**Hand-over after the visit to the hire company**

They rent glazing machines to façade contractors and want a tracked, self-levelling vacuum lifting robot for glass. Today, heavy panes on sloping sites need a crane and four people. They will take 25 a year.

**Work**
- Carry 1,000 kg close in. At full reach, carry 350 kg ahead, at least 2.0 m beyond the tracks, and 300 kg to either side.
- Bring the centre of a 350 kg pane to 4.0 m.
- Take panes from 1.0 m square upward. Pick them up lying flat, and set them upright or overhead.
- Drive with the pane on slopes of 12° along or across, and swing it square to either side there without chasing its height.
- Final placing with the machine standing: 60 mm sideways, 150 mm up and down, one full turn.
- 2 km/h on the level.

**Getting there**
- Ready to drive, it fits a trailer bay 3.2 m long, 1.8 m wide and 2.4 m high. Site hoists take 3,200 kg.
- It works outdoors in rain, and on finished stone floors, which it may not mark.

**Supply and safety**
- 48 V and 6 kW, like the rest of their fleet. One 8-hour shift per charge, overnight from a 230 V, 16 A site socket.
- EN 13155 for building sites: two separate vacuum circuits, each able to hold twice the load alone.
- If the main supply fails, it keeps its grip and sounds a warning for 30 minutes.

**Money and our shop**
- They will pay about €85,000, so our works cost must stay under €50,000.
- We are a steel fabrication shop. There is no budget for dies or moulds at this volume, and our milling machine travels only 1,000 by 500 mm.

**Design reasoning**

**What the loads ask**

The pads' faces stand 1.70 m ahead of the slew axis with the boom in, and 3.28 m with it out. The front idlers, about which the machine tips, stand at 0.83 m.

- 1,000 kg close in: 9.81 kN × 0.87 m = 8.5 kN m
- 350 kg run out: 3.43 kN × 2.45 m = 8.4 kN m

So the two loads tip the machine with nearly the same moment. I estimate that the machine's own weight holds back 21 kN m with the boom out. 1,000 kg out there would make 24 kN m and tip it, so a load-moment control is essential.

**Choices that shape the machine**

| Choice | Taken | Rejected, and why |
|---|---|---|
| Levelling | The whole turret, with boom and pane | Levelling only the pane: swung side to side on 12°, it climbs 2 × 1.70 × sin 12° = 0.71 m |
| Boom | Two stages, 700 + 880 mm | One 1,580 stage with 360 overlap: its tail lies 1.15 m behind the pivot and strikes the hood at 55° |
| Grip | Four 410 mm pads | Eight pads of that size: a 1.0 m pane has no room for them |
| Battery | Lead-acid, 448 kg | Lithium: dearer, and steel would have to replace the lost ballast |

**Standing level on a hill**

Each track hangs on four swing arms, 420 mm between pins, that form parallelograms. They swing from 10° above level to 38° below. That is 332 mm of height over a 1,311 mm stance, or 14° across. The pedestal rocks 15° each way on a 60 mm crosswise pin.

The price is that the tracks stay parallel to the chassis. On a hard cross slope each belt bears on its uphill edge. The lower one's then stands as little as 0.51 m from the slew axis: swung downhill, 1,000 kg close in tips with 9.81 kN × 1.19 m = 11.7 kN m, and 300 kg run out with 8.2. What the machine holds back there must be worked out before release.

**Boom and column**

The hexagonal sections are folded from 6 mm plate in two halves. Their seams run at mid-height on the sides, where vertical bending stress is nil. At the outer mouth the middle section carries about 17 kN m with 350 kg out; over 90 cm³ that gives about 190 MPa. The plate is S355, so yield lies about 1.9 times higher. The wall's local bending under the mouth pads and the fatigue of the welds are still to be calculated.

The tail reaches 400 mm behind the pivot and clears the hood by about 85 mm at 55°. Acetal pads on the slanted faces guide the sections.

**Head and grip**

The tilt cylinder lies above the boom and works the head through curved links and rockers. It tilts 43° back and 88° forward, so a pane can face straight up with the boom above 47°, or lie flat with the boom slightly below level.

Crossed carriages give 75 mm sideways and 200 mm up and down. At the end of the fine lift, each 30 mm bar sees 9.81 kN × 0.275 m ÷ 2 = 1.35 kN m over a 0.50 m span. At the bush that is 0.70 kN m over 2.65 cm³, about 260 MPa. Plain S355 would have little left, so the bars are hardened 42CrMo4.

An upright pane hangs by friction, taken as 0.5. That suits dry glass; wet glass grips less, and its friction has to be measured. At the alarm level of −80 kPa, a pad sealing on 400 mm holds 0.1257 m² × 80 × 0.5 = 5.03 kN. Four hold 20.1 kN, 2.05 times the rated weight. On its way from flat to upright a pane also pulls away from the pads: at 27° from upright it asks √(1 + 0.5²) = 1.12 times the grip. There the two pads of one circuit hold double a load of 10.06 ÷ (2 × 1.12 × 9.81) = 0.46 t.

**What each axis needs and gets**

Needs include estimated dead weights and friction, still to be tested.

| Axis | Needs | Gets |
|---|---|---|
| Levelling, one side | 11 kN m | 18 |
| Pitch, tipped right back | 13 kN m | 26 |
| Slew, deck 2° out of level | 0.6 kN m | 9 |
| Boom, level / 55° | 25 / 14.6 kN m | 38 / 17.7 |
| Telescope, dry pads | 25 kN | 31 |
| Head tilt, 70° / 88° | 7.2 / 6.5 kN m | 8.8 / 6.7 |
| Fine lift | about 11 kN plus friction | 26 |
| Side shift | friction, small slopes | 16 kN |
| Rotation | 1.5 kN m with the pane held 150 mm off centre | 1.5 |
| Tracks, loaded on 12° | 11.6 kN | 14.8 at 1 km/h |

The track figure takes 10% rolling resistance and the pump's 140 bar at full flow. A second motor setting gives 2.2 km/h on the level.

**Pieces for 25 machines a year**

With no dies or moulds, the made pieces are plate, tube and bar, apart from one circuit board. Welding jigs are the main tooling.

| Family | Material | Process and what it asks |
|---|---|---|
| Track frames, chassis, pedestal, column | S355, mostly 10–20 mm | Cut and welded; tabs and slots locate many plates |
| Swing arms | S355 tube 120 × 60 × 6 | Sawn, milled for bosses; bush seats bored after welding |
| Deck | S355, 40 mm | Flame-cut; about 500 kg, so also ballast |
| Boom sections | S355, 6 mm | Folded halves, welded |
| Pins, guide bars | 42CrMo4 | Turned, hardened, ground, plated |
| Sprockets | 450 HB wear steel | Cut from plate |
| Hood | DC01, 2 mm | Cut, folded or rolled; single curves only |
| Yoke arms | S355 tube 50 × 50 × 4 | Sawn; reamed together with the hub; zinc plated |
| Boom pads | Acetal | Milled |

The ring plate and deck are too large for our mill to face. Both slew-ring seats are therefore cast in 2 mm of steel-filled resin. The column sides stay just within its 1,000 mm travel.

**Bought parts, hoses and cables**

Bought are the cylinders, slewing drives, track drives, non-marking belts, 6 kW power unit, vacuum parts and sealed controls.

Slew is limited to 90° each way, so hoses pass through its centre in a loop, without a rotary joint. Two drag chains follow the telescope. At the head, hoses loop over the nose to follow the tilt. A two-way swivel carries the vacuum circuits through the rotator, each to two opposite pads.

**Assembly and service**

1. Weld the frames and bore the bush seats, the chassis' and the column's before further welding; paint, press in the bushes.
2. Build the chassis, then pin on the pedestal, arms and track units.
3. Bed and bolt the deck, then fit the lift cylinder, batteries, ballast, hydraulics and electrics.
4. Slide the boom together and pin it on; follow with head and yoke.
5. Lay and bleed the hoses; close the hood.

The front batteries leave sideways past a removed cover. Track tension is set through a window in the frame. The boom's tail plate comes off for greasing.

**Check against the brief**

| Target | Verdict |
|---|---|
| 1,000 kg close in; 350 kg ahead, 300 kg to the side | Drives sized for it; stability to be worked out sideways on a slope, and tested |
| 2.0 m beyond the tracks | Met: 2.29 m, boom level |
| Pane centre at 4.0 m | Met: 4.15 m tracks drawn up, 4.48 m lowered |
| 1.0 m panes | Met: pads close to 0.87 m square |
| Flat, upright, overhead | Met in range up to about 460 kg on dry glass, not shown on wet; **missed** above, where the load control keeps panes near flat; 1,000 kg at 88° of tilt to be tested |
| 12° slopes, swing to both sides | Met in range: 14° across, 15° along, 90° each way; edge contact to be tested |
| Fine placing | Met in travel: 75 mm, 200 mm, 360°; turning 1,000 kg has no torque to spare if the pane is held 150 mm off centre, so it must be gripped nearer its middle |
| 2 km/h | Met by sizing: 2.2 |
| Trailer bay | Met: about 2.86 × 1.64 × 2.2 m, boom slightly lowered |
| 3,200 kg | Met: 2,850 kg, to be weighed |
| Rain; unmarked floors | Sealed controls and non-marking belts; to be tested |
| 48 V, 6 kW | Met: eight 6 V blocks in series, 6 kW pump motor |
| 8-hour shift | To be tested: 80% of 20 kWh allows a mean of 2.0 kW |
| Overnight charge | To be tested: 336 Ah at 50 A is 6.7 h, plus the final taper |
| Twice the load on one circuit | **Missed** for panes above about 460 kg that are to go upright, so the load control bars that; met up to that weight on dry glass, and for those kept flat up to 1.025 t; holding 1,000 kg within 0.7° of flat to be tested |
| 30 minutes without main supply | To be tested: backup estimated at 40 |
| Under €50,000 | Not costed; served by lead-acid batteries, plate work without dies, and bought drives and hydraulics |

The missed target is the price of one set of four round pads that also fits a 1.0 m pane. One circuit would need 1.12 × 19.6 kN ÷ (0.5 × 80 kPa) = 0.55 m². Even two 500 mm pads, the largest that fit four to a 1.0 m pane, fall short. The hire company must know this before it accepts the upright rating.

The load control therefore weighs each pane by the lift cylinder's pressure, reads the head's tilt, and stops boom, head, slew and tracks where one circuit would no longer hold double; the levelling works on. Lying flat, that is at 2 × 0.1257 m² × 80 kPa ÷ (2 × 9.81) = 1.025 t; at an angle a off flat, a pane asks cos a + 2 sin a times as much grip. So 1,000 kg may go 0.7° off flat, 900 kg 4°, and up to about 460 kg any way, all on dry glass; the measured wet friction must set the limits for rain. As the head tilts to 88°, the boom can raise 1,000 kg only to 1.3° below level. The model has the sensors for this; the rule itself still has to be programmed.

Before release, panes above 460 kg that are to be tilted must get four more pads, 500 mm wide and sealing on 490 mm, so that one circuit has 2 × 0.126 + 2 × 0.189 = 0.63 m². With the new pads 625 mm from the centre, all eight need a pane about 1.75 m square; their grip on wet glass has to be tested, and with their weight head tilt and stability have to be worked out again. The model still has only the four 410 mm pads.

Other weak spots:
- Head tilt has only 3% in hand at 88°. If the head weighs more than estimated, it needs a larger cylinder.
- With the tracks drawn fully up, the chassis clears the floor by 5 mm. That is for parking; on flat ground it drives with the arms near level.
- Above about 1,500 m altitude the pumps cannot reach −80 kPa, and the interlock bars lifting. The hire company has to say whether it works that high.

design.py (build123d, millimetres) builds the pieces and their assembly, and ends with product, the parts list, where each made piece names the folder of its shop programs. Its other words: bodies: what moves as one, the first standing still; joins: how the copies of a body hold; joints: a tree, each at 0 in the pose drawn; stops: copies that meet at the end of a range; loops: pins that close a linkage; couples: gears, screws, belts and cables; springs: their two ends; cables: drawn only; order: each copy with the way it comes from, and how far; show: about six seconds of the product at work; carries: the load of its use; yearly: how many are made in a year; spec: the ratings, loads, sizes and flows of such a product; drives: what moves each axis; tools: tool points with their payload; tolerances: datums, sizes and fits that matter, by piece. Part 1 of 6:

FILE: design.py
"""Tracked, self-levelling vacuum glazing robot for panes to 1,000 kg.

Sizes, helpers, pieces, the order of building, and the product, in that order.
On every link, x runs across to the machine's left, -y forward and z up.
"""

import functools
import math
from collections import defaultdict, namedtuple
from contextlib import contextmanager

from build123d import *


DROP = {1: 32, -1: 2}  # left and right swing arms, below level
PITCH, SLEW, BOOM_ANGLE, HEAD_ANGLE, YOKE_ANGLE = -14, 45, 1, 1, -2
FINE_SET = 80  # fine lift, above its middle
PAD_SET = {45: 375, 135: 350, 225: 400, 315: 400}  # where each pad is pinned on its arm

# ---- Travels
DROP_RANGE, PITCH_RANGE, SLEW_RANGE = (-10, 38), (-15, 15), (-90, 90)
BOOM_RANGE, TILT_RANGE = (-25, 55), (-43, 88)
STAGES, SIDE_SHIFT, FINE_LIFT, RECOIL = (700, 880), 75, 200, 25

# ---- Plate, pins and bushes
THIN, PLATE, THICK = 10, 15, 20
PLAY = 1  # end play between a link and its fork
SLOT = 0.3  # play of a tab in its slot, and of a boss in its hole
PIN, BIG_PIN, PITCH_PIN, PIN_FIT = 30, 40, 60, 0.08
# Plates are bored loose, and welded on mandrels in a jig; their holes have the play that the jig asks
FORK_PLAY, LINE_PLAY = 0.2, 0.3  # two plates on one pin; up to six
FORK_HOLE, BIG_HOLE, PITCH_HOLE, LINE_HOLE = PIN + FORK_PLAY, BIG_PIN + FORK_PLAY, PITCH_PIN + FORK_PLAY, PIN + LINE_PLAY
PRESS = 0.06  # oversize of a bush in its seat
BUSH, BIG_BUSH, PITCH_BUSH = (PIN, 34, 30), (BIG_PIN, 44, 40), (PITCH_PIN, 65, 50)  # bore, outside, length
SEAT_STOCK = 2  # a bush's seat in a welded boss is left this much smaller, and bored after welding
SLEEVE_BORE, SEAT_L = BUSH[1] - SEAT_STOCK, 31  # a long sleeve keeps its tube's bore between the two seats of its bushes
WASHER, BIG_WASHER, PITCH_WASHER, ROD_WASHER, WASHER_T = 45, 55, 75, 40, 6
COARSE = {3: 0.5, 5: 0.8, 6: 1, 8: 1.25, 10: 1.5, 12: 1.75, 16: 2}
CLEAR = {3: 3.2, 5: 5.5, 6: 6.6, 8: 9, 10: 11, 12: 13.5, 16: 17.5}

# ---- Track, from the middle of the belt at the height of its wheels
TRACK_W, TRACK_PITCH, SPROCKET_TEETH, RUN_LINKS = 230, 72, 11, 22
WHEEL_R, CARCASS, LUG_H, LUG_L, LUG_CROWN = 118, 24, 20, 38, 200
SIPE = (2, 4)  # width and depth of the cuts across a lug
HORN_X, HORN_H, WINDOW = (19, 35), 22, (28, 38)
WINDOW_SKIN, WINDOW_SLIT = 2, (4, 22)  # a slit skin closes each of the sprocket's windows on the tread side
IDLER_Y = -830
SPROCKET_Y = IDLER_Y + RUN_LINKS * TRACK_PITCH
ROLLER_R, ROLLER_PITCH, ROLLER_Y0, ROLLER_COUNT = 60, 213, -575, 6
ROLLERS = [(ROLLER_Y0 + k * ROLLER_PITCH, ROLLER_R - WHEEL_R) for k in range(ROLLER_COUNT)]
FRAME_IN, FRAME_TOP, FRAME_END, FRAME_NOSE = 70, 92, 595, 106
FRAME_OUT = FRAME_IN + THIN
ROOF_Y, ROOF_Z = -700, 80
TONGUE = (18, ROOF_Z)  # the brackets reach through the inner plate, and are welded between the frame's floor and its roof
TIE_W, TIE_T, TIE_Z = 75, 25, -18  # the plate that ties the four middle brackets together
GUIDE_Y, GUIDE_T, BLOCK = (-900, -705), 12, (80, 44)
SPRING_Y, SPRING_Z, SPRING_L, SPRING_D, SPRING_WIRE, SPRING_COILS = -629, 30, 255, 96, 22, 10
CAGE_ROD, FORK_BACK = 24, 25  # the rod that cages the spring, and the fork's cross piece
GREASE_AT, GREASE_WINDOW, GREASE_SCREWS = (-392, 39), (80, 44), 102
MOTOR_PLATE_Y = 330
TRACK_PLATE_AT = (500, 35)  # the rating plate, on the left frame
DRIVE_PILOT, DRIVE_PCD, HUB_D, HUB_PCD, DRIVE_BOLTS = 140, 176, 140, 164, 6

# ---- Chassis, from the pitch axis
UPPER_PIN, LOWER_PIN = (113, -68), (91, -179)
ARM_L, ARM_Y, ARM_TUBE, ARM_END = 420, 228, (120, 60, 6, 9), 36
ARM_BOSS = (45, 137)
SENSOR_X, SENSOR_EARS = 210, (120, 36)
TRACK_UPPER = (-170, 69)
TRACK_LOWER = (TRACK_UPPER[0] + LOWER_PIN[0] - UPPER_PIN[0], TRACK_UPPER[1] + LOWER_PIN[1] - UPPER_PIN[1])
FORK = (ARM_BOSS[1] + PLAY) / 2
INNER_FORK, CHASSIS_END = ARM_Y - FORK - PLATE, ARM_Y + FORK + PLATE
EYE_W = 60  # cylinder eyes
CLEVIS = EYE_W / 2 + PLAY
PIN_LOBE = 42
SPINE, SPINE_Z, SPINE_PLAY, SPINE_CAP_T = (100, 80, 8, 16), -82, 1, 4  # the plates rest on one face of the tube, and have play on the others
COVER_BOLTS = [(-62, -20), (62, -20), (-34, -202), (34, -202)]
KEEPER_W, KEEPER_T, KEEPER_GROOVE, KEEPER_BOLTS, PIN_TIP = 34, 6, 22, 36, 7
LEVEL_EYE = (175, -55)
PITCH_EYE = (360, -130)
PIVOT_BOSS, COLUMN_BOSS, SADDLE_LOBE = (80, 142), 70, 76
PIVOT_FORK = (PIVOT_BOSS[1] + 2 * PLAY) / 2

# ---- Pedestal, from the slew axis at the underside of the deck
PITCH_Z, RING_Z, RING_R = -360, -92, 290
RING_UNDER = RING_Z - THICK
PEDESTAL_Y, PEDESTAL_FOOT, PEDESTAL_LOBE = 215, -271, 50
TAIL_EYE = (670, -245)
RING_PCD, DECK_PCD, RING_BOLTS, HOSE_WAY = 520, 380, 12, 150
BED_T = 2  # ring plate and deck are too large to face on the mill, so the ring's seats are cast in resin
GUARD_Z, GUARD_H, GUARD_LEG, GUARD_T = -183, 30, 35, 3
STOP_REACH, DOG_X = 385, 12.5
RATING_AT, NIPPLE_ANGLE = (470, -232), -70  # the rating plate on the left side; the slewing ring's grease nipple

# ---- Turret
DECK_X, DECK_FRONT, DECK_REAR, DECK_T = 450, -745, 1140, 40
CHAMFER_X, CHAMFER_Y = 353, -522
RIM_H, RIM_T, RIM_BEND = 68, 6, 8
SKIN, CREASE_Z, TOP_X, TOP_Z, SKIRT_Z = 2, 449, 352, 605, 125
WALL_X = DECK_X - SKIN
HOOD_BEND, HOOP_T, HOOP_W, HOOP_NECK, SEAM = 12, 6, 86, 50, 36
HOOP_Y, COLUMN_GAP = (262, 668), 100
HOOD_SCREW_Y, HOOD_SCREW_Z = 31, (165, 327)
NOSE_R = 1800  # the top skin rolls about a line across
BEVEL_R, BEVEL_LEAN, BEVEL_SWING = 3200, 35, 23.7  # the bevels roll about a slanted line
CYLINDER_SLOT, SLOT_Y = 120, 5
DOOR, DOOR_AT, DOOR_LAP, LOCK_AT = (300, 186), (58, 200), 15, (-40, 200)
INLET_WINDOW, INLET_AT = (122, 148), (-168, 196)
GAUGE_WINDOW, GAUGE_AT, WINDOW_LAP = (136, 160), (532, 219), 22
PANEL, PANEL_Y, REMOTE_Y = (140, 130), 389, 528
ISOLATOR_AT, ISOLATOR_D, ISOLATOR_SCREWS = (-20, -8), 44, 62  # on the panel
STOP_AT = (30, 613)  # behind the remote
COLUMN_IN, COLUMN_FRONT, COLUMN_BACK, COLUMN_KNEE = 50, 285, 585, 600
COLUMN_LOBE = 64  # keeps the side plates within the travel of the mill
BOOM_PIVOT, LIFT_FOOT = (355, 975), (255, 110)
CLAMP_AT = (330, 898)
WEIGHT, WEIGHT_Y, WEIGHT_COUNT, WEIGHT_BOLTS = (872, 346), 957, 4, (824, 240)
BATTERY, BATTERY_GAP, LINER_T, BAR_SPAN = (178, 295, 400), 0.5, 3, 328  # 6 V blocks of size L16, in pairs
FRONT_PAIR, REAR_PAIR = (254, 600), (200, WEIGHT_Y)
BAR_W, BAR_SLEEVE_T = 30, 1.5
TANK, TANK_AT, TANK_T, TANK_FEET = (230, 415, 280), (321, -5), 3, (180, 445)
DRAIN_AT, DRAIN_WAY = (50, -150), 64  # in the tank's floor
BOARD, BOARD_HOLES, BOARD_AT, BOARD_UP = (180, 90), (170, 80), (60, 200), 12
BOX, BOX_WALL, BOX_EARS, LID_SCREWS, LID_T = (230, 150, 60), 3, 246, (212, 132), 4  # the board's box, behind the door
PLATE_AT, MOUNT, MOUNT_T, MOUNT_BEND, MOUNT_FOOT = (-265, -20), (480, 385), 5, 10, 45  # the electrics' plate
FOOT_T, EAR_T = 6, 4
# Bought units on the deck: place, and the pitches and number of their screws
DECK_UNITS = {"Power unit": ((-90, -420), (180, 200, 4)), "Charger": ((0, -625), (330, 80, 2)),
              "Motor controller": ((-350, -370), (90, 150, 2)), "Inclinometer": ((380, -330), (80, 40, 2)),
              "Backup battery": ((290, -535), (150, 120, 2)), "Shift valve": ((235, -296), (44, 80, 2))}
BACK_UP, SHIFT_VALVE = (116, 142, 136), (66, 50, 60)
BANKS = [Pos(0, -195, DECK_T), Pos(-155, 60, DECK_T) * Rot(0, 0, 90)]  # for the carrier and for the boom
BANK, BANK_UP, BANK_FEET, SECTION_PITCH, SECTIONS = (270, 80, 100), 14, (300, 60), 40, 5
VACUUM_UNITS = {"Vacuum pump": ((300, 268), (220, 50, 2)), "Vacuum reservoir": ((260, 368), (330, 70, 2))}
# Bought units on the electrics' plate: place, and the pitch of their two screws
PLATE_UNITS = {"Controller": ((-165, 345), 150), "Contactor": ((-190, 190), 80), "Converter": ((135, 375), 150), "Safety relay": ((-15, 375), 110), "Control box": (BOARD_AT, BOX_EARS)}
PLUG_ROWS = 80  # between the controller's two connectors
INLET_X, INLET_BRACKET, INLET_BOX, INLET_EARS = -352, (124, 230), (92, 64, 38), 112
EARTH_AT, EARTH_T, EARTH_L = (-305, -268), 2, 30  # the stud that earths the steelwork

# ---- Boom, from its pivot. A section is its half width and the distance of its slants from the axis.
BOOM_Z, SLANT, BOOM_WALL, BOOM_BEND = 185, 35, 6, 10
OUTER, MIDDLE, INNER = (72, 84), (60, 72), (48, 60)
OUTER_Y, MIDDLE_Y, INNER_Y = (-785, 400), (-1775, -315), (-2945, -1200)  # mouth and tail, run out
COLLAR_W, RIB_W, RIB_Y = 22, 15, -385
COLLAR_PLAY = 1.6  # a collar seats on one side and the slant below it, and has this gap to weld over across from them; the seams are dressed flush
TAIL_SCREW, TAIL_FLANGE = (26, 22), (80, 45)
PAD_W, PAD_L, PAD_T, PAD_ALONG, PAD_HEAD = 38, 100, 5.5, -11.5, (11, 12, 20)
PAD_KEEPER, PAD_SCREW_UP, PAD_STUDS, PAD_STUD = (25, 19, 32), 22, 40, 14
RAM_X, RAM_Z, RAM_EAR, RAM_BOLTS, RAM_SPACER = 38, 147, 38, 50, 5
RAM_WAY = 13  # the second stage's barrel passes rib, collar and the other barrel with this gap; a collar 0.33 degrees out takes 6
GUSSET, GUSSET_FOOT, GUSSET_LEAN = (200, 145), 30, 8  # the middle section's two lean out past the cylinder's flange
ROD_SPIGOT, ROD_HOLE, SPACER_L = 20, 28, RAM_SPACER + THICK + PLAY / 2  # a stage's rod end floats 4 each way, and follows the sections' play and sag
LIFT_EYE, SADDLE_Y = (-390, 35), -130
BEACON_AT, BRACKET_T, BRACKET_BEND = (260, 408), 4, 8
TRAY_Y, TRAY_Z, SHELF_Y, MANIFOLD_AT = (-740, -600), 134, (-1870, -1600), (158, -700)
SHELF_SPAN, HOSE_SHELF_Z, BULKHEAD_Y, BULKHEAD_PITCH = (-360, 240), BOOM_Z + 32, -335, 30
# Drag chains, run out: x, width and height, the same inside, z of both runs, and y of the fixed end, the bend and the moving end
Chain = namedtuple("Chain", "x size inside low high fixed bend moving")
STAGE_CHAIN = Chain(-112, (60, 36), (34, 26), 239, 349, -180, -110, -680)
HEAD_CHAIN = Chain(168, (90, 50), (62, 38), 58, 208, -625, -560, -1625)  # behind the boom
CHAIN_END_L, CHAIN_ARM_W, CHAIN_ARM_SCREWS = 50, 30, 36
TROUGH, TROUGH_Y, CARRIER, CARRIER_GUIDE = (96, 45), (-660, 240), (70, 50, 3, 6), (70, 40, 30)

# ---- Boom tip and tilt linkage, from the head's pivot
HEAD_PIVOT = (-2990, 245)
TIP_AXIS = BOOM_Z - HEAD_PIVOT[1]
ANCHOR_Y = 285
STAGE_CLOSED = [span - stroke - RAM_SPACER for span, stroke in zip((OUTER_Y[0] - MIDDLE_Y[0], MIDDLE_Y[0] - HEAD_PIVOT[0] - ANCHOR_Y), STAGES)]
TIP_PINS, SLEEVE_D = [(188, 104), (82, -166)], 50
CHEEK_IN, THRUST = 148, 7
THRUST_W, THRUST_T = 10, THRUST - PLAY / 2  # the washers beside the cheeks
HEAD_FLAT, HEAD_SLOT, HEAD_SLOT_R = 16, 12, 1  # a keeper on the left cheek lies on this flat of the head's pin
NOSE_CLAMP = (12, 65)  # a hose clamp on each cheek, from which the hoses loop over the nose and under the links' cross tube
CHEEK_OUT = CHEEK_IN + THICK
FRAME_X = CHEEK_OUT + THRUST
LINK_X = FRAME_X + THICK + PLAY
ROCKER_FOOT, KNEE, CROSS_TUBE, LINK_PIN = (234, 80), (235, 389), (146, 402), (-106, 222)
ROD_EYE, TRUNNION, HORN = (230, 425), (669, 342), (596, 221)
HORN_TUBE_D, HORN_TUBE_WALL, CROSS_TUBE_D, CROSS_TUBE_WALL = 60, 12, 70, 15
NOSE_Y, NOSE_Z = -60, (-170, 135)
TRUNNION_X, TRUNNION_PCD, TRUNNION_BUSH = 70, 58, (BIG_PIN, 44, 25)

# ---- Head, from its pivot
C_CENTRE, C_R, C_TIP = -365, (322, 415), 83
CROSS_Y, CROSS_Z, CROSS_W, CROSS_TAB = -298, 365, 100, 60
BAR_Z, BLOCK_X, BLOCK_W, BLOCK_BOLTS, SHIM_T = 300, 148, 68, 44, 2
GUIDE_SLEEVE = (55, 216)
UPRIGHT, UPRIGHT_L = (40, 60, 4, 6), 660
UPRIGHT_X = (GUIDE_SLEEVE[1] - UPRIGHT[0]) / 2
UPRIGHT_FRONT = CROSS_Y + GUIDE_SLEEVE[0] / 2
UPRIGHT_BACK = UPRIGHT_FRONT + UPRIGHT[1]
UPRIGHT_Y = (UPRIGHT_FRONT + UPRIGHT_BACK) / 2
COMB_Z, COMB_PITCH, COMB_OUT, COMB_EAR = 20, 16, 14, 20
SHELF_Z, POST_X, POST_Y, FINE_Y = 250, 62, -382.5, -370
CARRIAGE, CARRIAGE_Y, LIFT_LUG_Z = (230, 300), POST_Y - GUIDE_SLEEVE[0] / 2, 125
SHIFT_AT, SHIFT_END = (-178, -305), -88
ROTATOR_BOLTS, ROTATOR_DEPTH, ROTATOR_D, WORM_Z, HUB_BOLTS = (190, 170), 90, 216, -135, (90, 6)
HUB_Y = CARRIAGE_Y - PLATE - ROTATOR_DEPTH
STAR_R, SPOKE_R, SPOKE_W, SPOKE_HOLES, SPOKE_STUD = 92, 192, 36, (123, 174), 148.5
STAR_T, CORE_T, HUB_BORE = 10, 20, 44  # a spoke enters its arm with the plates at their thickest
VACUUM_TUBE, VACUUM_PITCH, SOCKET_L = (12, 8), 20, 18  # one tube for each circuit crosses the hub
YOKE_TUBE, YOKE_R = (50, 50, 4, 8), (100, 635)  # hollow section to EN 10219
ARM_SHIM = (80, 32, 1)
HOLDER, HOLDER_X, KNOB_X, STEM = (60, 60, 4, 8), (-130, 35), -105, (40, 25)
PAD_D, PAD_DEPTH = 410, 55
PAD_HOLLOW, LIP_LAND, LIP_FLANK, LIP_PROUD = 12, 4, (2, 4), 1  # the lip seals at the pad's very rim, and stands proud of the ribs
PAD_RIBS, PAD_RIB_W, PAD_CHANNELS, PAD_WAY = range(40, 161, 30), 18, 6, 8  # rubber rings, cut through so that the vacuum reaches the lip
VACUUM_WARN, VACUUM_ON, VACUUM_OFF = -80, -85, -90  # kPa: the alarm and its interlock; where a pump starts, and where it stops
PAD_STEPS, KNOB_BOSS, ARM_STOP = range(325, 600, 25), (25, 22), 616
INDEX_SLOT = (11, 18, 4)  # across the arm, so that the plunger finds it however the holder rolls in its play

# ---- Cylinders: bore, outside, rod, closed length, stroke, pin to tube, pin to gland when closed, pin
Ram = namedtuple("Ram", "bore outside rod closed stroke neck nose pin")
LEVEL_RAM = Ram(90, 102, 45, 333, 124, 66, 46, BIG_PIN)
PITCH_RAM = Ram(100, 112, 45, 322, 168, 36, 52, BIG_PIN)
LIFT_RAM = Ram(80, 92, 40, 778, 432, 56, 150, BIG_PIN)
TILT_RAM = Ram(70, 80, 30, 210, 525, -520, 60, PIN)
STAGE_RAM = Ram(50, 60, 25, STAGE_CLOSED[0], STAGES[0], -1090, STAGE_CLOSED[0], 0)
SECOND_RAM = STAGE_RAM._replace(closed=STAGE_CLOSED[1], stroke=STAGES[1], nose=STAGE_CLOSED[1])
FINE_RAM = Ram(40, 50, 25, 295, FINE_LIFT, -55, 35, 0)
SHIFT_RAM = Ram(40, 50, 25, FRAME_X - SHIFT_END - SIDE_SHIFT / 2, SIDE_SHIFT, 0, 55, 0)
PISTON, GLAND = 25, 30
HOLDING_BLOCK, HOLDING_OUT = (46, 32, 56), 13  # a pinned cylinder's valve block, and how far its middle lies outside the tube
LIFT_VALVE_Z, LIFT_WING, LIFT_NIPPLE = 130, (65, 26), 14  # the lift cylinder's ports stand on a wing of its block: so far to the left, so thick
LIFT_LOOP = (370, 130)  # these shape the arch of its hose, at the valve bank and along the barrel

S355, S235, DC01, ALLOY = "structural steel S355", "mild steel S235", "steel DC01", "alloy steel 42CrMo4"
BLUE, GREEN, BLACK, GREY = "#1479c4 paint", "#b7e04e paint", "#17171a paint", "light grey paint"
ZINC, CHROME = "zinc steel", "chrome"
LEFT, RIGHT, BACK, FRONT, UP, DOWN = (1, 0, 0), (-1, 0, 0), (0, 1, 0), (0, -1, 0), (0, 0, 1), (0, 0, -1)
STAND = (Align.CENTER, Align.CENTER, Align.MIN)


# ======== Sketches and features that many pieces share

Lobe = namedtuple("Lobe", "x y r")
PIECES = {}


def made(name, material, finish, **more):
    """Lists a piece that the shop makes."""
    PIECES[name] = {"folder": name.lower().replace(" ", "_"), "material": material, "finish": finish, **more}
    return functools.cache


def bought(name, sold_as, finish=None, kg=None, **more):
    """Lists a piece that is bought."""
    PIECES[name] = {"bought": sold_as, **({"finish": finish} if finish else {}), **({"grams": round(kg * 1000)} if kg else {}), **more}
    return functools.cache


def sin(degrees):
    return math.sin(math.radians(degrees))


def cos(degrees):
    return math.cos(math.radians(degrees))


def polar(r, degrees, about=(0, 0)):
    return (about[0] + r * cos(degrees), about[1] + r * sin(degrees))


def circle_of(pcd, count, start=0):
    return [polar(pcd / 2, start + 360 * k / count) for k in range(count)]


def corners(w, h, about=(0, 0)):
    return [(about[0] + a * w / 2, about[1] + b * h / 2) for a in (-1, 1) for b in (-1, 1)]


def footing(w, h, count, about=(0, 0)):
    """Four corners, or two across the diagonal."""
    return corners(w, h, about)[::1 if count == 4 else 3]


def pair(w, about=(0, 0)):
    return [(about[0] + a * w / 2, about[1]) for a in (-1, 1)]


def centre_of(a, b, r):
    """The centre of the arc that runs anticlockwise from a to b."""
    half = math.dist(a, b) / 2
    return polar(r, math.degrees(math.atan2(b[1] - a[1], b[0] - a[0]) + math.acos(half / r)), a)


def outline(*stops):
    """A face within a contour that runs anticlockwise. A stop is a corner (x, y), a rounded corner (x, y, r),
    or a Lobe: a circle that the contour wraps like a belt (a negative radius makes a hollow)."""
    runs, edges, ends = [], [], []
    for a, b in zip(stops, stops[1:] + stops[:1]):
        ra, rb = (s.r if isinstance(s, Lobe) else 0 for s in (a, b))
        heading = math.degrees(math.atan2(b[1] - a[1], b[0] - a[0]) + math.asin((ra - rb) / math.dist(a[:2], b[:2])))
        runs.append((Vector(polar(ra, heading - 90, a)), Vector(polar(rb, heading - 90, b)), Vector(polar(1, heading))))
    for stop, (_, arrive, way_in), (leave, _, way_out) in zip(stops, runs[-1:] + runs, runs):
        if len(stop) == 3 and not isinstance(stop, Lobe):
            back = stop[2] * math.tan(math.radians(way_in.get_angle(way_out)) / 2)
            arrive, leave = arrive - way_in * back, leave + way_out * back
        ends.append((arrive, leave, way_in))
    for (arrive, leave, way), (onward, _, _) in zip(ends, ends[1:] + ends[:1]):
        if (leave - arrive).length > 1e-6:
            edges.append(Edge.make_tangent_arc(arrive, way, leave))
        if (onward - leave).length > 1e-6:
            edges.append(Edge.make_line(leave, onward))
    return Face(Wire(edges))


def both_sides(*half):
    """The stops of the half at +x, from the bottom up, and their mirror image."""
    other = [Lobe(-s.x, s.y, s.r) if isinstance(s, Lobe) else (-s[0], *s[1:]) for s in reversed(half) if s[0] > 1e-9]
    return (*half, *other)


def panel(w, h, r=0, about=(0, 0)):
    x, y = about
    return outline(*[(x + a * w / 2, y + b * h / 2, r) for a, b in ((-1, -1), (1, -1), (1, 1), (-1, 1))])


def tube_section(w, h, wall, r):
    return Face(panel(w, h, r).outer_wire(), [panel(w - 2 * wall, h - 2 * wall, r - wall).outer_wire()])


def folded(path, t, r):
    """The section of a sheet that lies on the left of a path, bent with the inside radius r."""
    ways = [(Vector(b) - Vector(a)).normalized() for a, b in zip(path, path[1:])]
    near, far = [], []
    for p, a, b in zip(path, ways[:1] + ways, ways + ways[-1:]):
        left = Vector(-a.Y - b.Y, a.X + b.X) * (t / (1 + a.dot(b)))
        inward = a.cross(b).Z > 0
        near.append((*p, r + t * inward))
        far.append((p[0] + left.X, p[1] + left.Y, r + t * (not inward)))
    return outline(near[0][:2], *near[1:-1], near[-1][:2], far[-1][:2], *far[-2:0:-1], far[0][:2])


def profile(*points):
    """Half of a round piece, as (radius, z), to revolve about z."""
    return Plane.XZ * outline(*points)


def holes(d, points, plane=Plane.XY, depth=None):
    """Holes square to a plane: through all, or reaching depth to either side of it."""
    with Locations(*[plane.location * Pos(*p) for p in points]):
        Hole(d / 2, depth)


def cut(face, depth=60, plane=Plane.XY):
    extrude(plane * face, depth, both=True, mode=Mode.SUBTRACT)


def post(d, start, way, length, mode=Mode.ADD):
    """A round boss, or a bore, from a point along a direction."""
    with Locations(Plane(start, z_dir=way)):
        Cylinder(d / 2, length, align=STAND, mode=mode)


def block(size, at=(0, 0, 0), r=0, mode=Mode.ADD):
    """A box that stands on a point, with its upright edges rounded."""
    extrude(Pos(0, 0, at[2]) * panel(size[0], size[1], r, at[:2]), size[2], mode=mode)


def taps(d, starts, way, depth, male=False, pitch=None):
    """Threads, as a piece lists them."""
    return [{"male": male, "d": d, "pitch": pitch or COARSE[d], "from": list(p), "to": list(Vector(p) + Vector(way) * depth)} for p in starts]


def tap(threads):
    for thread in threads:
        run = Vector(thread["to"]) - Vector(thread["from"])
        post(thread["d"], thread["from"], run, run.length, Mode.ADD if thread["male"] else Mode.SUBTRACT)


def level(points, z):
    return [(*p, z) for p in points]


def sleeve(outside, bore, length, lead=1, waist=None, seat=SEAT_L):
    """Half section of a boss, with a lead-in at both mouths; waist: its bore between two seats of that length."""
    r, b, w = outside / 2, bore / 2, (waist or bore) / 2
    mouth = [(b, lead), (b, seat), (w, seat)] if waist and seat else [(w, lead + b - w)]
    return profile((b + lead, 0), (r - lead, 0), (r, lead), (r, length - lead), (r - lead, length), (b + lead, length), *[(x, length - z) for x, z in mouth], *mouth[::-1])


def shaft(d, length):
    """Half section of a pin: the clearance comes off it."""
    r = (d - PIN_FIT) / 2
    return profile((0, 0), (r - 1, 0), (r, 2), (r, length - 2), (r - 1, length), (0, length))


def blind_taps(d, starts, way, depth):
    """Blind tapped holes, drilled three pitches deeper, with the point of the drill."""
    core, drilled = (d - COARSE[d]) / 2, depth + 3 * COARSE[d]
    half = profile((0, 0), (d / 2, 0), (d / 2, depth), (core, depth), (core, drilled), (0, drilled + 0.6 * core))
    for start in starts:
        revolve(Plane(start, z_dir=way).location * half, Axis(start, way), mode=Mode.SUBTRACT)


# ======== Standard parts. Screws in tapped steel that have no locking patch go in with medium thread locker.

HEX = {5: (8, 3.5, 4.7), 6: (10, 4, 5.2), 8: (13, 5.3, 6.8), 10: (16, 6.4, 8.4), 12: (18, 7.5, 10.8), 16: (24, 10, 14.8)}  # flats, head, nut
CAP = {6: (10, 5), 8: (13, 6), 10: (16, 8), 12: (18, 10), 16: (24, 14)}  # head, key
BUTTON = {3: (5.7, 1.65, 2), 5: (9.5, 2.75, 3), 6: (10.5, 3.3, 4), 10: (17.5, 5.5, 6)}  # head, its height, key


def hexagon(flats):
    return outline(*circle_of(flats / cos(30), 6))


def hex_bolt(d, length):
    with BuildPart() as part:
        extrude(hexagon(HEX[d][0]), HEX[d][1])
        post(d, (0, 0, 0), DOWN, length)
    return part.part


def cap_screw(d, length):
    with BuildPart() as part:
        post(CAP[d][0], (0, 0, 0), UP, d)
        post(d, (0, 0, 0), DOWN, length)
        cut(hexagon(CAP[d][1]), d / 2, Plane.XY.offset(d))
    return part.part


def button_screw(d, length):
    head, high, key = BUTTON[d]
    with BuildPart() as part:
        revolve(profile((0, -length), (d / 2, -length), (d / 2, 0), (head / 2, 0), (head / 2, 0.2 * high), (0.36 * head, 0.75 * high), (0.62 * key, high), (0, high)), Axis.Z)
        cut(hexagon(key), 0.6 * high, Plane.XY.offset(high))
    return part.part


def sunk_screw(d, length):
    with BuildPart() as part:
        revolve(profile((0, -length), (d / 2, -length), (d / 2, -0.62 * d), (1.12 * d, 0), (0, 0)), Axis.Z)
        cut(hexagon(0.6 * d), 0.4 * d)
    return part.part


def wrapped_bush(bore, outside, length):
    with BuildPart() as part:
        Cylinder((outside + PRESS) / 2, length, align=STAND)
        Hole(bore / 2)
    return part.part


@bought("Thread lock bolt M8x20", "ISO4017 M8x20", ZINC)
def make_thread_lock_bolt_m8x20():
    return hex_bolt(8, 20)


@bought("Thread lock bolt M10x20", "ISO4017 M10x20", ZINC)
def make_thread_lock_bolt_m10x20():
    return hex_bolt(10, 20)


FITTED, FITTED_L, FITTED_THREAD_L = 11, 65, 15.5  # the shank of a fitted bolt M10 to DIN 610 fills its reamed hole
FITTED_THREAD = taps(10, [(0, 0, FITTED_THREAD_L - FITTED_L)], DOWN, FITTED_THREAD_L, male=True)
NUT_WASHER = (20, 10.5, 2)


@bought("Bolt M10x65", "hexagon fitted bolt M10x65, shank 11, class 8.8, DIN 610", ZINC, 0.06, threads=FITTED_THREAD)
def make_bolt_m10x65():
    with BuildPart() as part:
        extrude(hexagon(HEX[10][0]), HEX[10][1])
        post(FITTED, (0, 0, 0), DOWN, FITTED_L - FITTED_THREAD_L)
        tap(FITTED_THREAD)
    return part.part


@bought("Washer M10", "ISO7089 M10", ZINC)
def make_washer_m10():
    with BuildPart() as part:
        Cylinder(NUT_WASHER[0] / 2, NUT_WASHER[2], align=STAND)
        Hole(NUT_WASHER[1] / 2)
    return part.part


@bought("Thread lock bolt M16x35", "ISO4017 M16x35", ZINC)
def make_thread_lock_bolt_m16x35():
    return hex_bolt(16, 35)


@bought("Bolt M16x45", "ISO4017 M16x45", ZINC)
def make_bolt_m16x45():
    return hex_bolt(16, 45)


@bought("Bolt M16x70", "ISO4017 M16x70", ZINC)
def make_bolt_m16x70():
    return hex_bolt(16, 70)


@bought("Bolt M16x110", "ISO4017 M16x110", ZINC)
def make_bolt_m16x110():
    return hex_bolt(16, 110)


@bought("Cap screw M8x30", "ISO4762 M8x30", ZINC)
def make_cap_screw_m8x30():
    return cap_screw(8, 30)


@bought("Cap screw M10x35", "ISO4762 M10x35", ZINC)
def make_cap_screw_m10x35():
    return cap_screw(10, 35)


@bought("Cap screw M12x35", "ISO4762 M12x35", ZINC)
def make_cap_screw_m12x35():
    return cap_screw(12, 35)


@bought("Cap screw M12x45", "ISO4762 M12x45", ZINC)
def make_cap_screw_m12x45():
    return cap_screw(12, 45)


@bought("Cap screw M12x50", "ISO4762 M12x50", ZINC)
def make_cap_screw_m12x50():
    return cap_screw(12, 50)


@bought("Cap screw M12x55", "ISO4762 M12x55", ZINC)
def make_cap_screw_m12x55():
    return cap_screw(12, 55)


@bought("Cap screw M12x60", "ISO4762 M12x60", ZINC)
def make_cap_screw_m12x60():
    return cap_screw(12, 60)


@bought("Button screw M3x6", "ISO7380 M3x6", ZINC)
def make_button_screw_m3x6():
    return button_screw(3, 6)


@bought("Button screw M5x10", "ISO7380 M5x10", ZINC)
def make_button_screw_m5x10():
    return button_screw(5, 10)


@bought("Button screw M5x12", "ISO7380 M5x12", ZINC)
def make_button_screw_m5x12():
    return button_screw(5, 12)


@bought("Button screw M6x10", "ISO7380 M6x10", ZINC)
def make_button_screw_m6x10():
    return button_screw(6, 10)


@bought("Button screw M6x12", "ISO7380 M6x12", ZINC)
def make_button_screw_m6x12():
    return button_screw(6, 12)


@bought("Sunk screw M10x25", "ISO10642 M10x25", ZINC)
def make_sunk_screw_m10x25():
    return sunk_screw(10, 25)


SPRING_PIN = (4, 24)


@bought("Spring pin", "slotted spring pin 4 x 24, ISO 8752", "blackened steel", material="spring steel")
def make_spring_pin():
    with BuildPart() as part:
        Cylinder((SPRING_PIN[0] + PRESS) / 2, SPRING_PIN[1], align=STAND)
        Hole(1.2)
    return part.part


@bought("Tapping screw", "TAPPING 4.8x13", ZINC)
def make_tapping_screw():
    with BuildPart() as part:
        revolve(profile((0, -13), (0.5, -13), (2.4, -9.2), (2.4, 0), (4.55, 0), (4.55, 2.3), (3, 4), (0, 4)), Axis.Z)
    return part.part


def lock_nut(d, high):
    with BuildPart() as part:
        extrude(hexagon(HEX[d][0]), HEX[d][2])
        post(HEX[d][0] - 1, (0, 0, 0), UP, high)
        Hole(d / 2)
    return part.part


@bought("Lock nut M5", "ISO7040 M5", ZINC)
def make_lock_nut_m5():
    return lock_nut(5, 6.2)


@bought("Lock nut M10", "ISO7040 M10", ZINC)
def make_lock_nut_m10():
    return lock_nut(10, 11.4)


@bought("Cap screw M6x20", "ISO4762 M6x20", ZINC)
def make_cap_screw_m6x20():
    return cap_screw(6, 20)


@bought("Bolt M10x130", "ISO4017 M10x130", ZINC)
def make_bolt_m10x130():
    return hex_bolt(10, 130)


@bought("Bush", "self-lubricating wrapped bronze plain bearing 30x34x30, ISO 3547", "bronze", material="phosphor bronze")
def make_bush():
    return wrapped_bush(*BUSH)


@bought("Short bush", "self-lubricating wrapped bronze plain bearing 30x34x15, ISO 3547", "bronze", material="phosphor bronze")
def make_short_bush():
    return wrapped_bush(*BUSH[:2], PLATE)


@bought("Big bush", "self-lubricating wrapped bronze plain bearing 40x44x40, ISO 3547", "bronze", material="phosphor bronze")
def make_big_bush():
    return wrapped_bush(*BIG_BUSH)


@bought("Pitch bush", "steel-backed PTFE composite plain bearing 60x65x50, ISO 3547, 140 MPa moving", "steel", 0.19)
def make_pitch_bush():
    """Slewed sideways, the rated load puts 162 kN on one of the two: 54 MPa"""
    return wrapped_bush(*PITCH_BUSH)


M14_FINE = dict(d=14, pitch=1.5)
UNION_STUD, UNION_OUTLET = 12, (28, 22)
UNION_THREAD = taps(starts=[(0, 0, 0)], way=DOWN, depth=UNION_STUD, male=True, **M14_FINE)
BULKHEAD_STUD, CONE_IN = 34, 9  # 24 degree cone ends of size 8L to ISO 8434-1: a nut goes on so far
BULKHEAD_THREAD = taps(starts=[(0, 0, 0)], way=DOWN, depth=BULKHEAD_STUD, male=True, **M14_FINE)
SWIVEL_THREAD = taps(starts=[(0, 0, -CONE_IN)], way=UP, depth=CONE_IN, **M14_FINE)


def elbow(thread, stud, nut=0):
    """Its outlet is drawn with the nut of its hose or pipe on it."""
    reach, high = UNION_OUTLET
    extrude(Pos(0, 0, -nut) * hexagon(19), 8 + nut)
    block((16, 16, high + 8), r=3)
    post(14, (0, 0, high), LEFT, reach)
    extrude(Plane((reach, 0, high), x_dir=UP, z_dir=RIGHT) * hexagon(19), 14)
    tap(thread)
    post(7, (0, 0, -stud), UP, stud + high + 4, Mode.SUBTRACT)
    post(6, (0, 0, high), LEFT, reach, Mode.SUBTRACT)


@bought("Elbow union", "adjustable elbow union M14x1.5 with captive seal, 315 bar", ZINC, 0.07, threads=UNION_THREAD)
def make_elbow_union():
    with BuildPart() as part:
        elbow(UNION_THREAD, UNION_STUD)
    return part.part


@bought("Bulkhead elbow", "bulkhead elbow 8L, M14x1.5, 24 degree cone at both ends, ISO 8434-1, 315 bar", ZINC, 0.09, threads=BULKHEAD_THREAD)
def make_bulkhead_elbow():
    with BuildPart() as part:
        elbow(BULKHEAD_THREAD, BULKHEAD_STUD)
        revolve(profile((0, -BULKHEAD_STUD), (5.05, -BULKHEAD_STUD), (4, 5 - BULKHEAD_STUD), (4, 7 - BULKHEAD_STUD), (0, 7 - BULKHEAD_STUD)), Axis.Z, mode=Mode.SUBTRACT)
    return part.part


@bought("Swivel elbow", "swivel elbow 8L, M14x1.5, 24 degree cone with O-ring, ISO 8434-1, 315 bar", ZINC, 0.07, threads=SWIVEL_THREAD)
def make_swivel_elbow():
    with BuildPart() as part:
        elbow(SWIVEL_THREAD, 0, CONE_IN)
    return part.part


@bought("Bulkhead nut", "bulkhead nut M14x1.5", ZINC, 0.01, threads=taps(starts=[(0, 0, 0)], way=UP, depth=6, **M14_FINE))
def make_bulkhead_nut():
    with BuildPart() as part:
        extrude(hexagon(19), 6)
        Hole(M14_FINE["d"] / 2)
    return part.part


M10_FINE, NIPPLE_STUD = dict(d=10, pitch=1), 7
NIPPLE_THREAD = taps(starts=[(0, 0, 0)], way=DOWN, depth=NIPPLE_STUD, male=True, **M10_FINE)


def nipple(flats, high):
    """A hexagon with the cone head of a grease nipple, DIN 71412."""
    with BuildPart() as part:
        extrude(hexagon(flats), high)
        revolve(Pos(0, 0, high) * profile((0, 0), (4, 0), (2.4, 4), (2.4, 5), (3.25, 6.5), (3.25, 8), (2, 10), (0, 10)), Axis.Z)
        tap(NIPPLE_THREAD)
    return part.part


@bought("Grease nipple", "grease nipple M10x1, DIN 71412 A", ZINC, 0.01, threads=NIPPLE_THREAD)
def make_grease_nipple():
    return nipple(11, 3)


def blank_plate(w, h):
    with BuildPart() as part:
        block((w, h, 1), r=3)
    return part.part


@bought("Rating plate", "self-adhesive anodised aluminium plate 280 x 70", "aluminium", 0.05)
def make_rating_plate():
    return blank_plate(280, 70)


@bought("Track rating plate", "self-adhesive anodised aluminium plate 140 x 70", "aluminium", 0.03)
def make_track_rating_plate():
    return blank_plate(140, 70)


# ======== Pins. Most are as long as their fork is wide, and are held by a washer and a screw at each end.

PIN_LENGTH = {"Clevis pin": (PIN, 2 * (CLEVIS + PLATE)), "Big clevis pin": (BIG_PIN, 2 * (CLEVIS + THICK)), "Lift foot pin": (BIG_PIN, 2 * (COLUMN_IN + PLATE)),
              "Pivot pin": (BIG_PIN, 2 * (PIVOT_FORK + THICK)), "Tip pin": (PIN, 2 * CHEEK_OUT), "Head pin": (BIG_PIN, 2 * (FRAME_X + THICK) + PLAY),
              "Lift bar": (PIN, 2 * (SHELF_Z + THICK)), "Shift bar": (PIN, 2 * (BLOCK_X + THICK)), "Pitch pin": (PITCH_PIN, 2 * (PIVOT_FORK + THICK)),
              "Levelling pin": (BIG_PIN, 2 * (CLEVIS + PLATE))}
ARM_PIN_L, TRACK_PIN_L = (2 * half + KEEPER_T + PIN_TIP + 3 for half in (CHASSIS_END, FORK + PLATE))
KNEE_PIN_L, FOOT_PIN_L = THICK + PLAY + PLATE + PLAY / 2, 2 * THICK + THRUST + PLAY / 2
HEAD_SLOT_AT = PIN_LENGTH["Head pin"][1] / 2 + CHEEK_IN + 2 * HEAD_SLOT_R - HEAD_SLOT / 2
PIN_HEAD, PIN_TAP, KEY_R = (50, 6), 23, 20.5  # a spring pin through the head, at KEY_R, keeps a headed pin from turning


def tapped_pin(d, length):
    with BuildPart() as part:
        revolve(shaft(d, length), Axis.Z)
        blind_taps(10, [(0, 0, 0)], UP, PIN_TAP)
        blind_taps(10, [(0, 0, length)], DOWN, PIN_TAP)
    return part.part


def headed_pin(length):
    r, (head, high) = (PIN - PIN_FIT) / 2, PIN_HEAD
    with BuildPart() as part:
        revolve(profile((0, -high), (head / 2 - 1, -high), (head / 2, 1 - high), (head / 2, 0), (r, 0), (r, length - 2), (r - 1, length), (0, length)), Axis.Z)
        blind_taps(10, [(0, 0, length)], DOWN, PIN_TAP)
        holes(SPRING_PIN[0], [(KEY_R, 0)])
    return part.part


@made("Clevis pin", ALLOY, CHROME)
def make_clevis_pin():
    return tapped_pin(*PIN_LENGTH["Clevis pin"])


@made("Big clevis pin", ALLOY, CHROME)
def make_big_clevis_pin():
    return tapped_pin(*PIN_LENGTH["Big clevis pin"])


@made("Levelling pin", ALLOY, CHROME)
def make_levelling_pin():
    """140 MPa in bending at 75 kN, with the rated load slewed sideways"""
    return tapped_pin(*PIN_LENGTH["Levelling pin"])


@made("Lift foot pin", ALLOY, CHROME)
def make_lift_foot_pin():
    return tapped_pin(*PIN_LENGTH["Lift foot pin"])


@made("Pivot pin", ALLOY, CHROME)
def make_pivot_pin():
    return tapped_pin(*PIN_LENGTH["Pivot pin"])


@made("Tip pin", ALLOY, ZINC)
def make_tip_pin():
    return tapped_pin(*PIN_LENGTH["Tip pin"])


@made("Head pin", ALLOY, CHROME)
def make_head_pin():
    with BuildPart() as part:
        add(tapped_pin(*PIN_LENGTH["Head pin"]))
        cut(panel(BIG_PIN, HEAD_SLOT, HEAD_SLOT_R, (HEAD_FLAT + BIG_PIN / 2, HEAD_SLOT_AT)), plane=Plane.XZ)
    return part.part


@made("Lift bar", ALLOY, CHROME)
def make_lift_bar():
    return tapped_pin(*PIN_LENGTH["Lift bar"])


@made("Shift bar", ALLOY, CHROME)
def make_shift_bar():
    return tapped_pin(*PIN_LENGTH["Shift bar"])


@made("Pitch pin", ALLOY, CHROME)
def make_pitch_pin():
    return tapped_pin(*PIN_LENGTH["Pitch pin"])


@made("Knee pin", ALLOY, CHROME)
def make_knee_pin():
    return headed_pin(KNEE_PIN_L)


@made("Rocker pin", ALLOY, CHROME)
def make_rocker_pin():
    return headed_pin(FOOT_PIN_L)


def grooved_pin(length):
    with BuildPart() as part:
        revolve(shaft(PIN, length), Axis.Z)
        groove = panel(PIN, KEEPER_T + PLAY / 2, 0, ((KEEPER_GROOVE + PIN) / 2, PIN_TIP + KEEPER_T / 2))
        revolve(Plane.XZ * groove, Axis.Z, mode=Mode.SUBTRACT)
    return part.part


@made("Arm pin", ALLOY, CHROME)
def make_arm_pin():
    return grooved_pin(ARM_PIN_L)


@made("Track pin", ALLOY, CHROME)
def make_track_pin():
    """One to each arm, so that the levelling cylinder bends none of them."""
    return grooved_pin(TRACK_PIN_L)


@made("Pin keeper", S355, BLACK)
def make_pin_keeper():
    """Lies in the grooves of an upper and a lower arm pin, or on the flat of the head's pin."""
    with BuildPart() as part:
        extrude(panel(math.dist(UPPER_PIN, LOWER_PIN) - KEEPER_GROOVE - PLAY / 2, KEEPER_W, 3), KEEPER_T)
        holes(CLEAR[10], pair(KEEPER_BOLTS))
    return part.part

def washer(d, sunk=False, screw=10):
    r, bore, sink = d / 2, CLEAR[screw] / 2, 11.2
    top = [(sink, WASHER_T), (bore, WASHER_T - sink + bore)] if sunk else [(bore, WASHER_T)]
    with BuildPart() as part:
        revolve(profile((bore, 0), (r, 0), (r, WASHER_T - 1), (r - 1, WASHER_T), *top), Axis.Z)
    return part.part


@made("Pin washer", S355, ZINC)
def make_pin_washer():
    return washer(WASHER)


@made("Big pin washer", S355, ZINC)
def make_big_pin_washer():
    return washer(BIG_WASHER)


@made("Pitch pin washer", S355, BLACK)
def make_pitch_pin_washer():
    return washer(PITCH_WASHER)


@made("Rod washer", S355, ZINC)
def make_rod_washer():
    return washer(ROD_WASHER, screw=12)


@made("Flush washer", S355, ZINC)
def make_flush_washer():
    return washer(WASHER, sunk=True)


@made("Pivot boss", S355, BLACK)
def make_pivot_boss():
    with BuildPart() as part:
        revolve(sleeve(PIVOT_BOSS[0], PITCH_BUSH[1], PIVOT_BOSS[1]), Axis.Z)
    return part.part


@made("Column boss", S355, BLUE)
def make_column_boss():
    with BuildPart() as part:
        revolve(sleeve(COLUMN_BOSS, BIG_BUSH[1], PIVOT_BOSS[1]), Axis.Z)
    return part.part


# ======== Hydraulic cylinders. A barrel has its pin at the origin and points along z; a rod has its end at the origin.

def gland_at(ram):
    return ram.closed - ram.nose


def floor_at(ram):
    return gland_at(ram) - GLAND - ram.stroke - PISTON


def barrel(ram):
    with_bore = [(0, ram.neck), (ram.outside / 2 - 3, ram.neck), (ram.outside / 2, ram.neck + 3), (ram.outside / 2, gland_at(ram) - 2), (ram.outside / 2 - 2, gland_at(ram)),
                 (ram.rod / 2 + 0.05, gland_at(ram)), (ram.rod / 2 + 0.05, gland_at(ram) - GLAND), (ram.bore / 2, gland_at(ram) - GLAND), (ram.bore / 2, floor_at(ram)), (0, floor_at(ram))]
    revolve(profile(*with_bore), Axis.Z)


def piston_rod(ram, start):
    low, r, piston = floor_at(ram) - ram.closed, ram.rod / 2, ram.bore / 2 - 0.05
    revolve(profile((0, low), (piston, low), (piston, low + PISTON), (r, low + PISTON), (r, -start), (0, -start)), Axis.Z)


def eye(ram, width, reach=0):
    """A bushed eye about x, on a neck that is reach long."""
    post(ram.pin + 26, (-width / 2, 0, 0), LEFT, width)
    if reach:
        block((min(width, EYE_W) - 10, ram.pin + 10, reach + 3))
    holes(ram.pin, [(0, 0)], Plane.YZ, width)


def holding_valve(ram, z, side, wing=None):
    """The block of the load-holding valves, with its two ports and the pipe to the rod side. Ports on a wing face the gland."""
    y = side * (ram.outside / 2 + HOLDING_OUT)
    block(HOLDING_BLOCK, (0, y, z), 3)
    if wing:
        aside, thick = wing
        block((aside + HOLDING_BLOCK[0], HOLDING_BLOCK[1], thick), (aside / 2, y, z), 3)
    for x, _ in pair(24):
        if wing:
            post(16, (aside + x, y, z + thick), UP, LIFT_NIPPLE)
        else:
            post(16, (x, y, z + 28), (0, side, 0), 30)
    post(10, (0, side * (ram.outside / 2 + 9), z + 50), UP, gland_at(ram) - z - 62)
    post(18, (0, side * (ram.outside / 2 - 2), gland_at(ram) - 16), (0, side, 0), 20)


def eyed_barrel(ram, width, valve_z, side, wing=None):
    with BuildPart() as part:
        barrel(ram)
        eye(ram, width, ram.neck)
        holding_valve(ram, valve_z, side, wing)
    return part.part


def eyed_rod(ram, socket=0):
    """socket: how far the eye's sleeve reaches down the rod."""
    with BuildPart() as part:
        piston_rod(ram, ram.pin / 2 + 3)
        if socket:
            post(ram.rod + 10, (0, 0, 0), DOWN, socket)
        eye(ram, EYE_W)
    return part.part


ROD_TAP = taps(12, [(0, 0, 0)], DOWN, 26)


def tapped_rod(ram):
    with BuildPart() as part:
        piston_rod(ram, 0)
        tap(ROD_TAP)
    return part.part


def cylinder(ram, extra):
    return f"hydraulic cylinder {ram.bore}/{ram.rod} x {ram.stroke}, 210 bar, {extra}"


HELD = "with load-holding valves and position sensor"


@bought("Levelling barrel", cylinder(LEVEL_RAM, HELD), BLACK, 9)
def make_levelling_barrel():
    return eyed_barrel(LEVEL_RAM, EYE_W, 130, 1)


@bought("Levelling rod", cylinder(LEVEL_RAM, HELD), CHROME, 5)
def make_levelling_rod():
    return eyed_rod(LEVEL_RAM)


@bought("Pitch barrel", cylinder(PITCH_RAM, HELD), BLACK, 12)
def make_pitch_barrel():
    return eyed_barrel(PITCH_RAM, PIVOT_BOSS[1], 70, 1)


@bought("Pitch rod", cylinder(PITCH_RAM, HELD), CHROME, 5.5)
def make_pitch_rod():
    return eyed_rod(PITCH_RAM)


@bought("Lift barrel", cylinder(LIFT_RAM, "with counterbalance valve, pressure sensors and position sensor"), BLUE, 13)
def make_lift_barrel():
    return eyed_barrel(LIFT_RAM, 2 * (COLUMN_IN - PLAY), LIFT_VALVE_Z, -1, LIFT_WING)


@bought("Lift rod", cylinder(LIFT_RAM, "with counterbalance valve, pressure sensors and position sensor"), CHROME, 8)
def make_lift_rod():
    return eyed_rod(LIFT_RAM, socket=95)


def port_seat(ram, z, toward, lean=0):
    """The face of a port's boss, on top of the barrel; the union's outlet points that way along it."""
    out = Vector(sin(lean), cos(lean), 0)
    return Plane(out * (ram.outside / 2 + UNION_STUD) + Vector(0, 0, z), x_dir=toward, z_dir=out)


def port_taps(seats):
    return [t for seat in seats for t in taps(starts=[seat.origin], way=-seat.z_dir, depth=UNION_STUD, **M14_FINE)]


TILT_PORTS = [port_seat(TILT_RAM, TILT_RAM.neck + 35, UP), port_seat(TILT_RAM, gland_at(TILT_RAM) - 45, DOWN)]
TILT_VALVE_Z = -400


@bought("Tilt barrel", cylinder(TILT_RAM, "trunnion mounted, " + HELD), BLUE, 11, threads=port_taps(TILT_PORTS))
def make_tilt_barrel():
    r = TILT_RAM.outside / 2
    with BuildPart() as part:
        barrel(TILT_RAM)
        extrude(Face(panel(2 * (TRUNNION_X - PLAY), 2 * r + 12, 16).outer_wire(), [Wire.make_circle(r - 1)]), 30, both=True)
        extrude(Pos(0, 0, gland_at(TILT_RAM) - 2) * Face(Wire.make_circle(r + 5), [Wire.make_circle(r - 1)]), -18)
        for s in (-1, 1):
            post(TRUNNION_BUSH[1], (s * (TRUNNION_X - PLAY), 0, 0), (-s, 0, 0), TRUNNION_BUSH[2] + 3, Mode.SUBTRACT)
        for seat in TILT_PORTS:
            post(24, seat.origin, -seat.z_dir, UNION_STUD + 3)
        tap(port_taps(TILT_PORTS))
        block((28, 46, 56), (r + 11, 0, TILT_VALVE_Z - 28), 3)  # the load-holding valves
    return part.part


@bought("Trunnion bush", "steel-backed PTFE composite plain bearing 40x44x25, ISO 3547, 140 MPa moving", "steel", 0.05)
def make_trunnion_bush():
    """33 MPa at the cylinder's full pull"""
    return wrapped_bush(*TRUNNION_BUSH)


@bought("Tilt rod", cylinder(TILT_RAM, "trunnion mounted, " + HELD), CHROME, 4.5)
def make_tilt_rod():
    return eyed_rod(TILT_RAM)


FLANGE = (64, 64, 14)
FLANGE_TAPS = taps(8, level(corners(RAM_BOLTS, RAM_BOLTS), 0), DOWN, FLANGE[2])
SHIFT_TAP = taps(12, [(0, 0, 0)], UP, 22)


def flange(ram):
    extrude(Face(panel(*FLANGE[:2], 5).outer_wire(), [Wire.make_circle(ram.bore / 2 + 1)]), -FLANGE[2])


STAGE_VALVES = (STAGE_RAM.outside + 2, 35, 80)  # the block of the load-holding valves lies on the upper half of the barrel's tail
STAGE_TAPS = taps(6, [(x, STAGE_VALVES[1], STAGE_RAM.neck + CHAIN_ARM_W / 2) for x, _ in pair(CHAIN_ARM_SCREWS)], FRONT, 12)
STAGE_PORTS = {s: [Plane((0, STAGE_VALVES[1], STAGE_RAM.neck + 60), x_dir=UP, z_dir=BACK), port_seat(STAGE_RAM, -60, DOWN, s * SLANT)] for s in (1, -1)}
# The second stage's block has a wing, whose two ports and sensor plug face the chain's mouth
WING_AT, WING_T, WING_NIPPLE = Vector(STAGE_CHAIN.x + RAM_X, STAGE_CHAIN.high - BOOM_Z - RAM_Z, STAGE_RAM.neck + 140), 26, 24
PIPE_CLIP = Vector(*polar(STAGE_RAM.outside / 2 + 9, 90 + SLANT), -780)


def stage_barrel(ram, side):
    wide, high, long = STAGE_VALVES
    with BuildPart() as part:
        block((wide, high, long), (0, high / 2, ram.neck), 4)
        if side < 0:
            x, y, z = WING_AT
            block((wide, high, z + WING_T - ram.neck), (0, high / 2, ram.neck), 4)
            block((BULKHEAD_PITCH - x, WING_T, WING_T), ((x - BULKHEAD_PITCH) / 2, y, z), 4)
            for at in pair(BULKHEAD_PITCH, (x, y)):
                extrude(Pos(*at, z) * Rot(0, 0, 30) * hexagon(17), -WING_NIPPLE)
            post(9, WING_AT, DOWN, WING_NIPPLE)
            block((18, 18, 24), tuple(PIPE_CLIP), 4)
            post(wide, (0, 0, PIPE_CLIP.Z + 6), UP, 12)
            post(10, PIPE_CLIP, UP, 24, Mode.SUBTRACT)
        post(ram.bore + 2, (0, 0, floor_at(ram)), UP, -floor_at(ram), Mode.SUBTRACT)
        barrel(ram)
        flange(ram)
        post(24, STAGE_PORTS[side][1].origin, -STAGE_PORTS[side][1].z_dir, UNION_STUD + 4)
        tap(FLANGE_TAPS + STAGE_TAPS + port_taps(STAGE_PORTS[side]))
    return part.part


@bought("Stage barrel", cylinder(STAGE_RAM, "front flange, " + HELD), BLUE, 9, threads=FLANGE_TAPS + STAGE_TAPS + port_taps(STAGE_PORTS[1]))
def make_stage_barrel():
    return stage_barrel(STAGE_RAM, 1)


@bought("Stage rod", cylinder(STAGE_RAM, "front flange, " + HELD), CHROME, 4.2, threads=ROD_TAP)
def make_stage_rod():
    return tapped_rod(STAGE_RAM)


@bought("Second stage barrel", cylinder(SECOND_RAM, "front flange, " + HELD), BLUE, 9, threads=FLANGE_TAPS + STAGE_TAPS + port_taps(STAGE_PORTS[-1]))
def make_second_stage_barrel():
    return stage_barrel(SECOND_RAM, -1)


@bought("Second stage rod", cylinder(SECOND_RAM, "front flange, " + HELD), CHROME, 4, threads=ROD_TAP)
def make_second_stage_rod():
    return tapped_rod(SECOND_RAM)


FINE_PORT, SHIFT_PORT = (0, 70, FINE_RAM.neck - 88), (0, -55, 63)  # where their hoses end


@bought("Fine lift barrel", cylinder(FINE_RAM, "flanged, " + HELD), BLUE, 2.6, threads=FLANGE_TAPS)
def make_fine_lift_barrel():
    with BuildPart() as part:
        barrel(FINE_RAM)
        flange(FINE_RAM)
        tap(FLANGE_TAPS)
        post(18, (0, 0, FINE_PORT[2] - 10), UP, FINE_RAM.neck - FINE_PORT[2] + 10)
        post(16, FINE_PORT, FRONT, FINE_PORT[1])
    return part.part


@bought("Fine lift rod", cylinder(FINE_RAM, "flanged, " + HELD), CHROME, 1.3, threads=ROD_TAP)
def make_fine_lift_rod():
    return tapped_rod(FINE_RAM)


@bought("Side shift barrel", cylinder(SHIFT_RAM, HELD), BLUE, 1.6, threads=SHIFT_TAP)
def make_side_shift_barrel():
    with BuildPart() as part:
        barrel(SHIFT_RAM)
        tap(SHIFT_TAP)
        r, (_, y, z) = SHIFT_RAM.outside / 2, SHIFT_PORT
        block((36, 44, 40), (0, -r - 19, z - PORT_L - 40), 3)  # the load-holding valves, with the pipe to the rod side
        for x, _ in pair(18):
            post(14, (x, y, z), DOWN, PORT_L)
        post(8, (0, -r - 6, z - PORT_L), UP, gland_at(SHIFT_RAM) - z - 10)
        post(16, (0, 2 - r, gland_at(SHIFT_RAM) - 20), FRONT, 14)
    return part.part


@bought("Side shift rod", cylinder(SHIFT_RAM, HELD), CHROME, 0.9, threads=ROD_TAP)
def make_side_shift_rod():
    return tapped_rod(SHIFT_RAM)


# ======== Track units. Plates are drawn in (y, z); round parts have their axis along z, outboard.

TREAD_R = WHEEL_R + CARCASS + LUG_H
BRACKETS = {CLEVIS: "Levelling bracket", -CLEVIS - PLATE: "Levelling bracket", INNER_FORK: "Track bracket", -INNER_FORK - PLATE: "Track bracket",
            CHASSIS_END - PLATE: "Rear track bracket", -CHASSIS_END: "Front track bracket"}
ABUTMENT_Y = min(BRACKETS) - THICK


def belt_place(links):
    """Where the belt's inner face lies, so many links on from the top of the sprocket: x along it, y outward."""
    half = RUN_LINKS + SPROCKET_TEETH / 2
    turn, links = divmod(links, half)
    centre, way = ((SPROCKET_Y, -1), (IDLER_Y, 1))[int(turn)]
    wrapped = min(links, SPROCKET_TEETH / 2)
    return Pos(centre + way * (links - wrapped) * TRACK_PITCH, 0) * Rot(0, 0, -180 * turn - 360 * wrapped / SPROCKET_TEETH) * Pos(0, WHEEL_R)
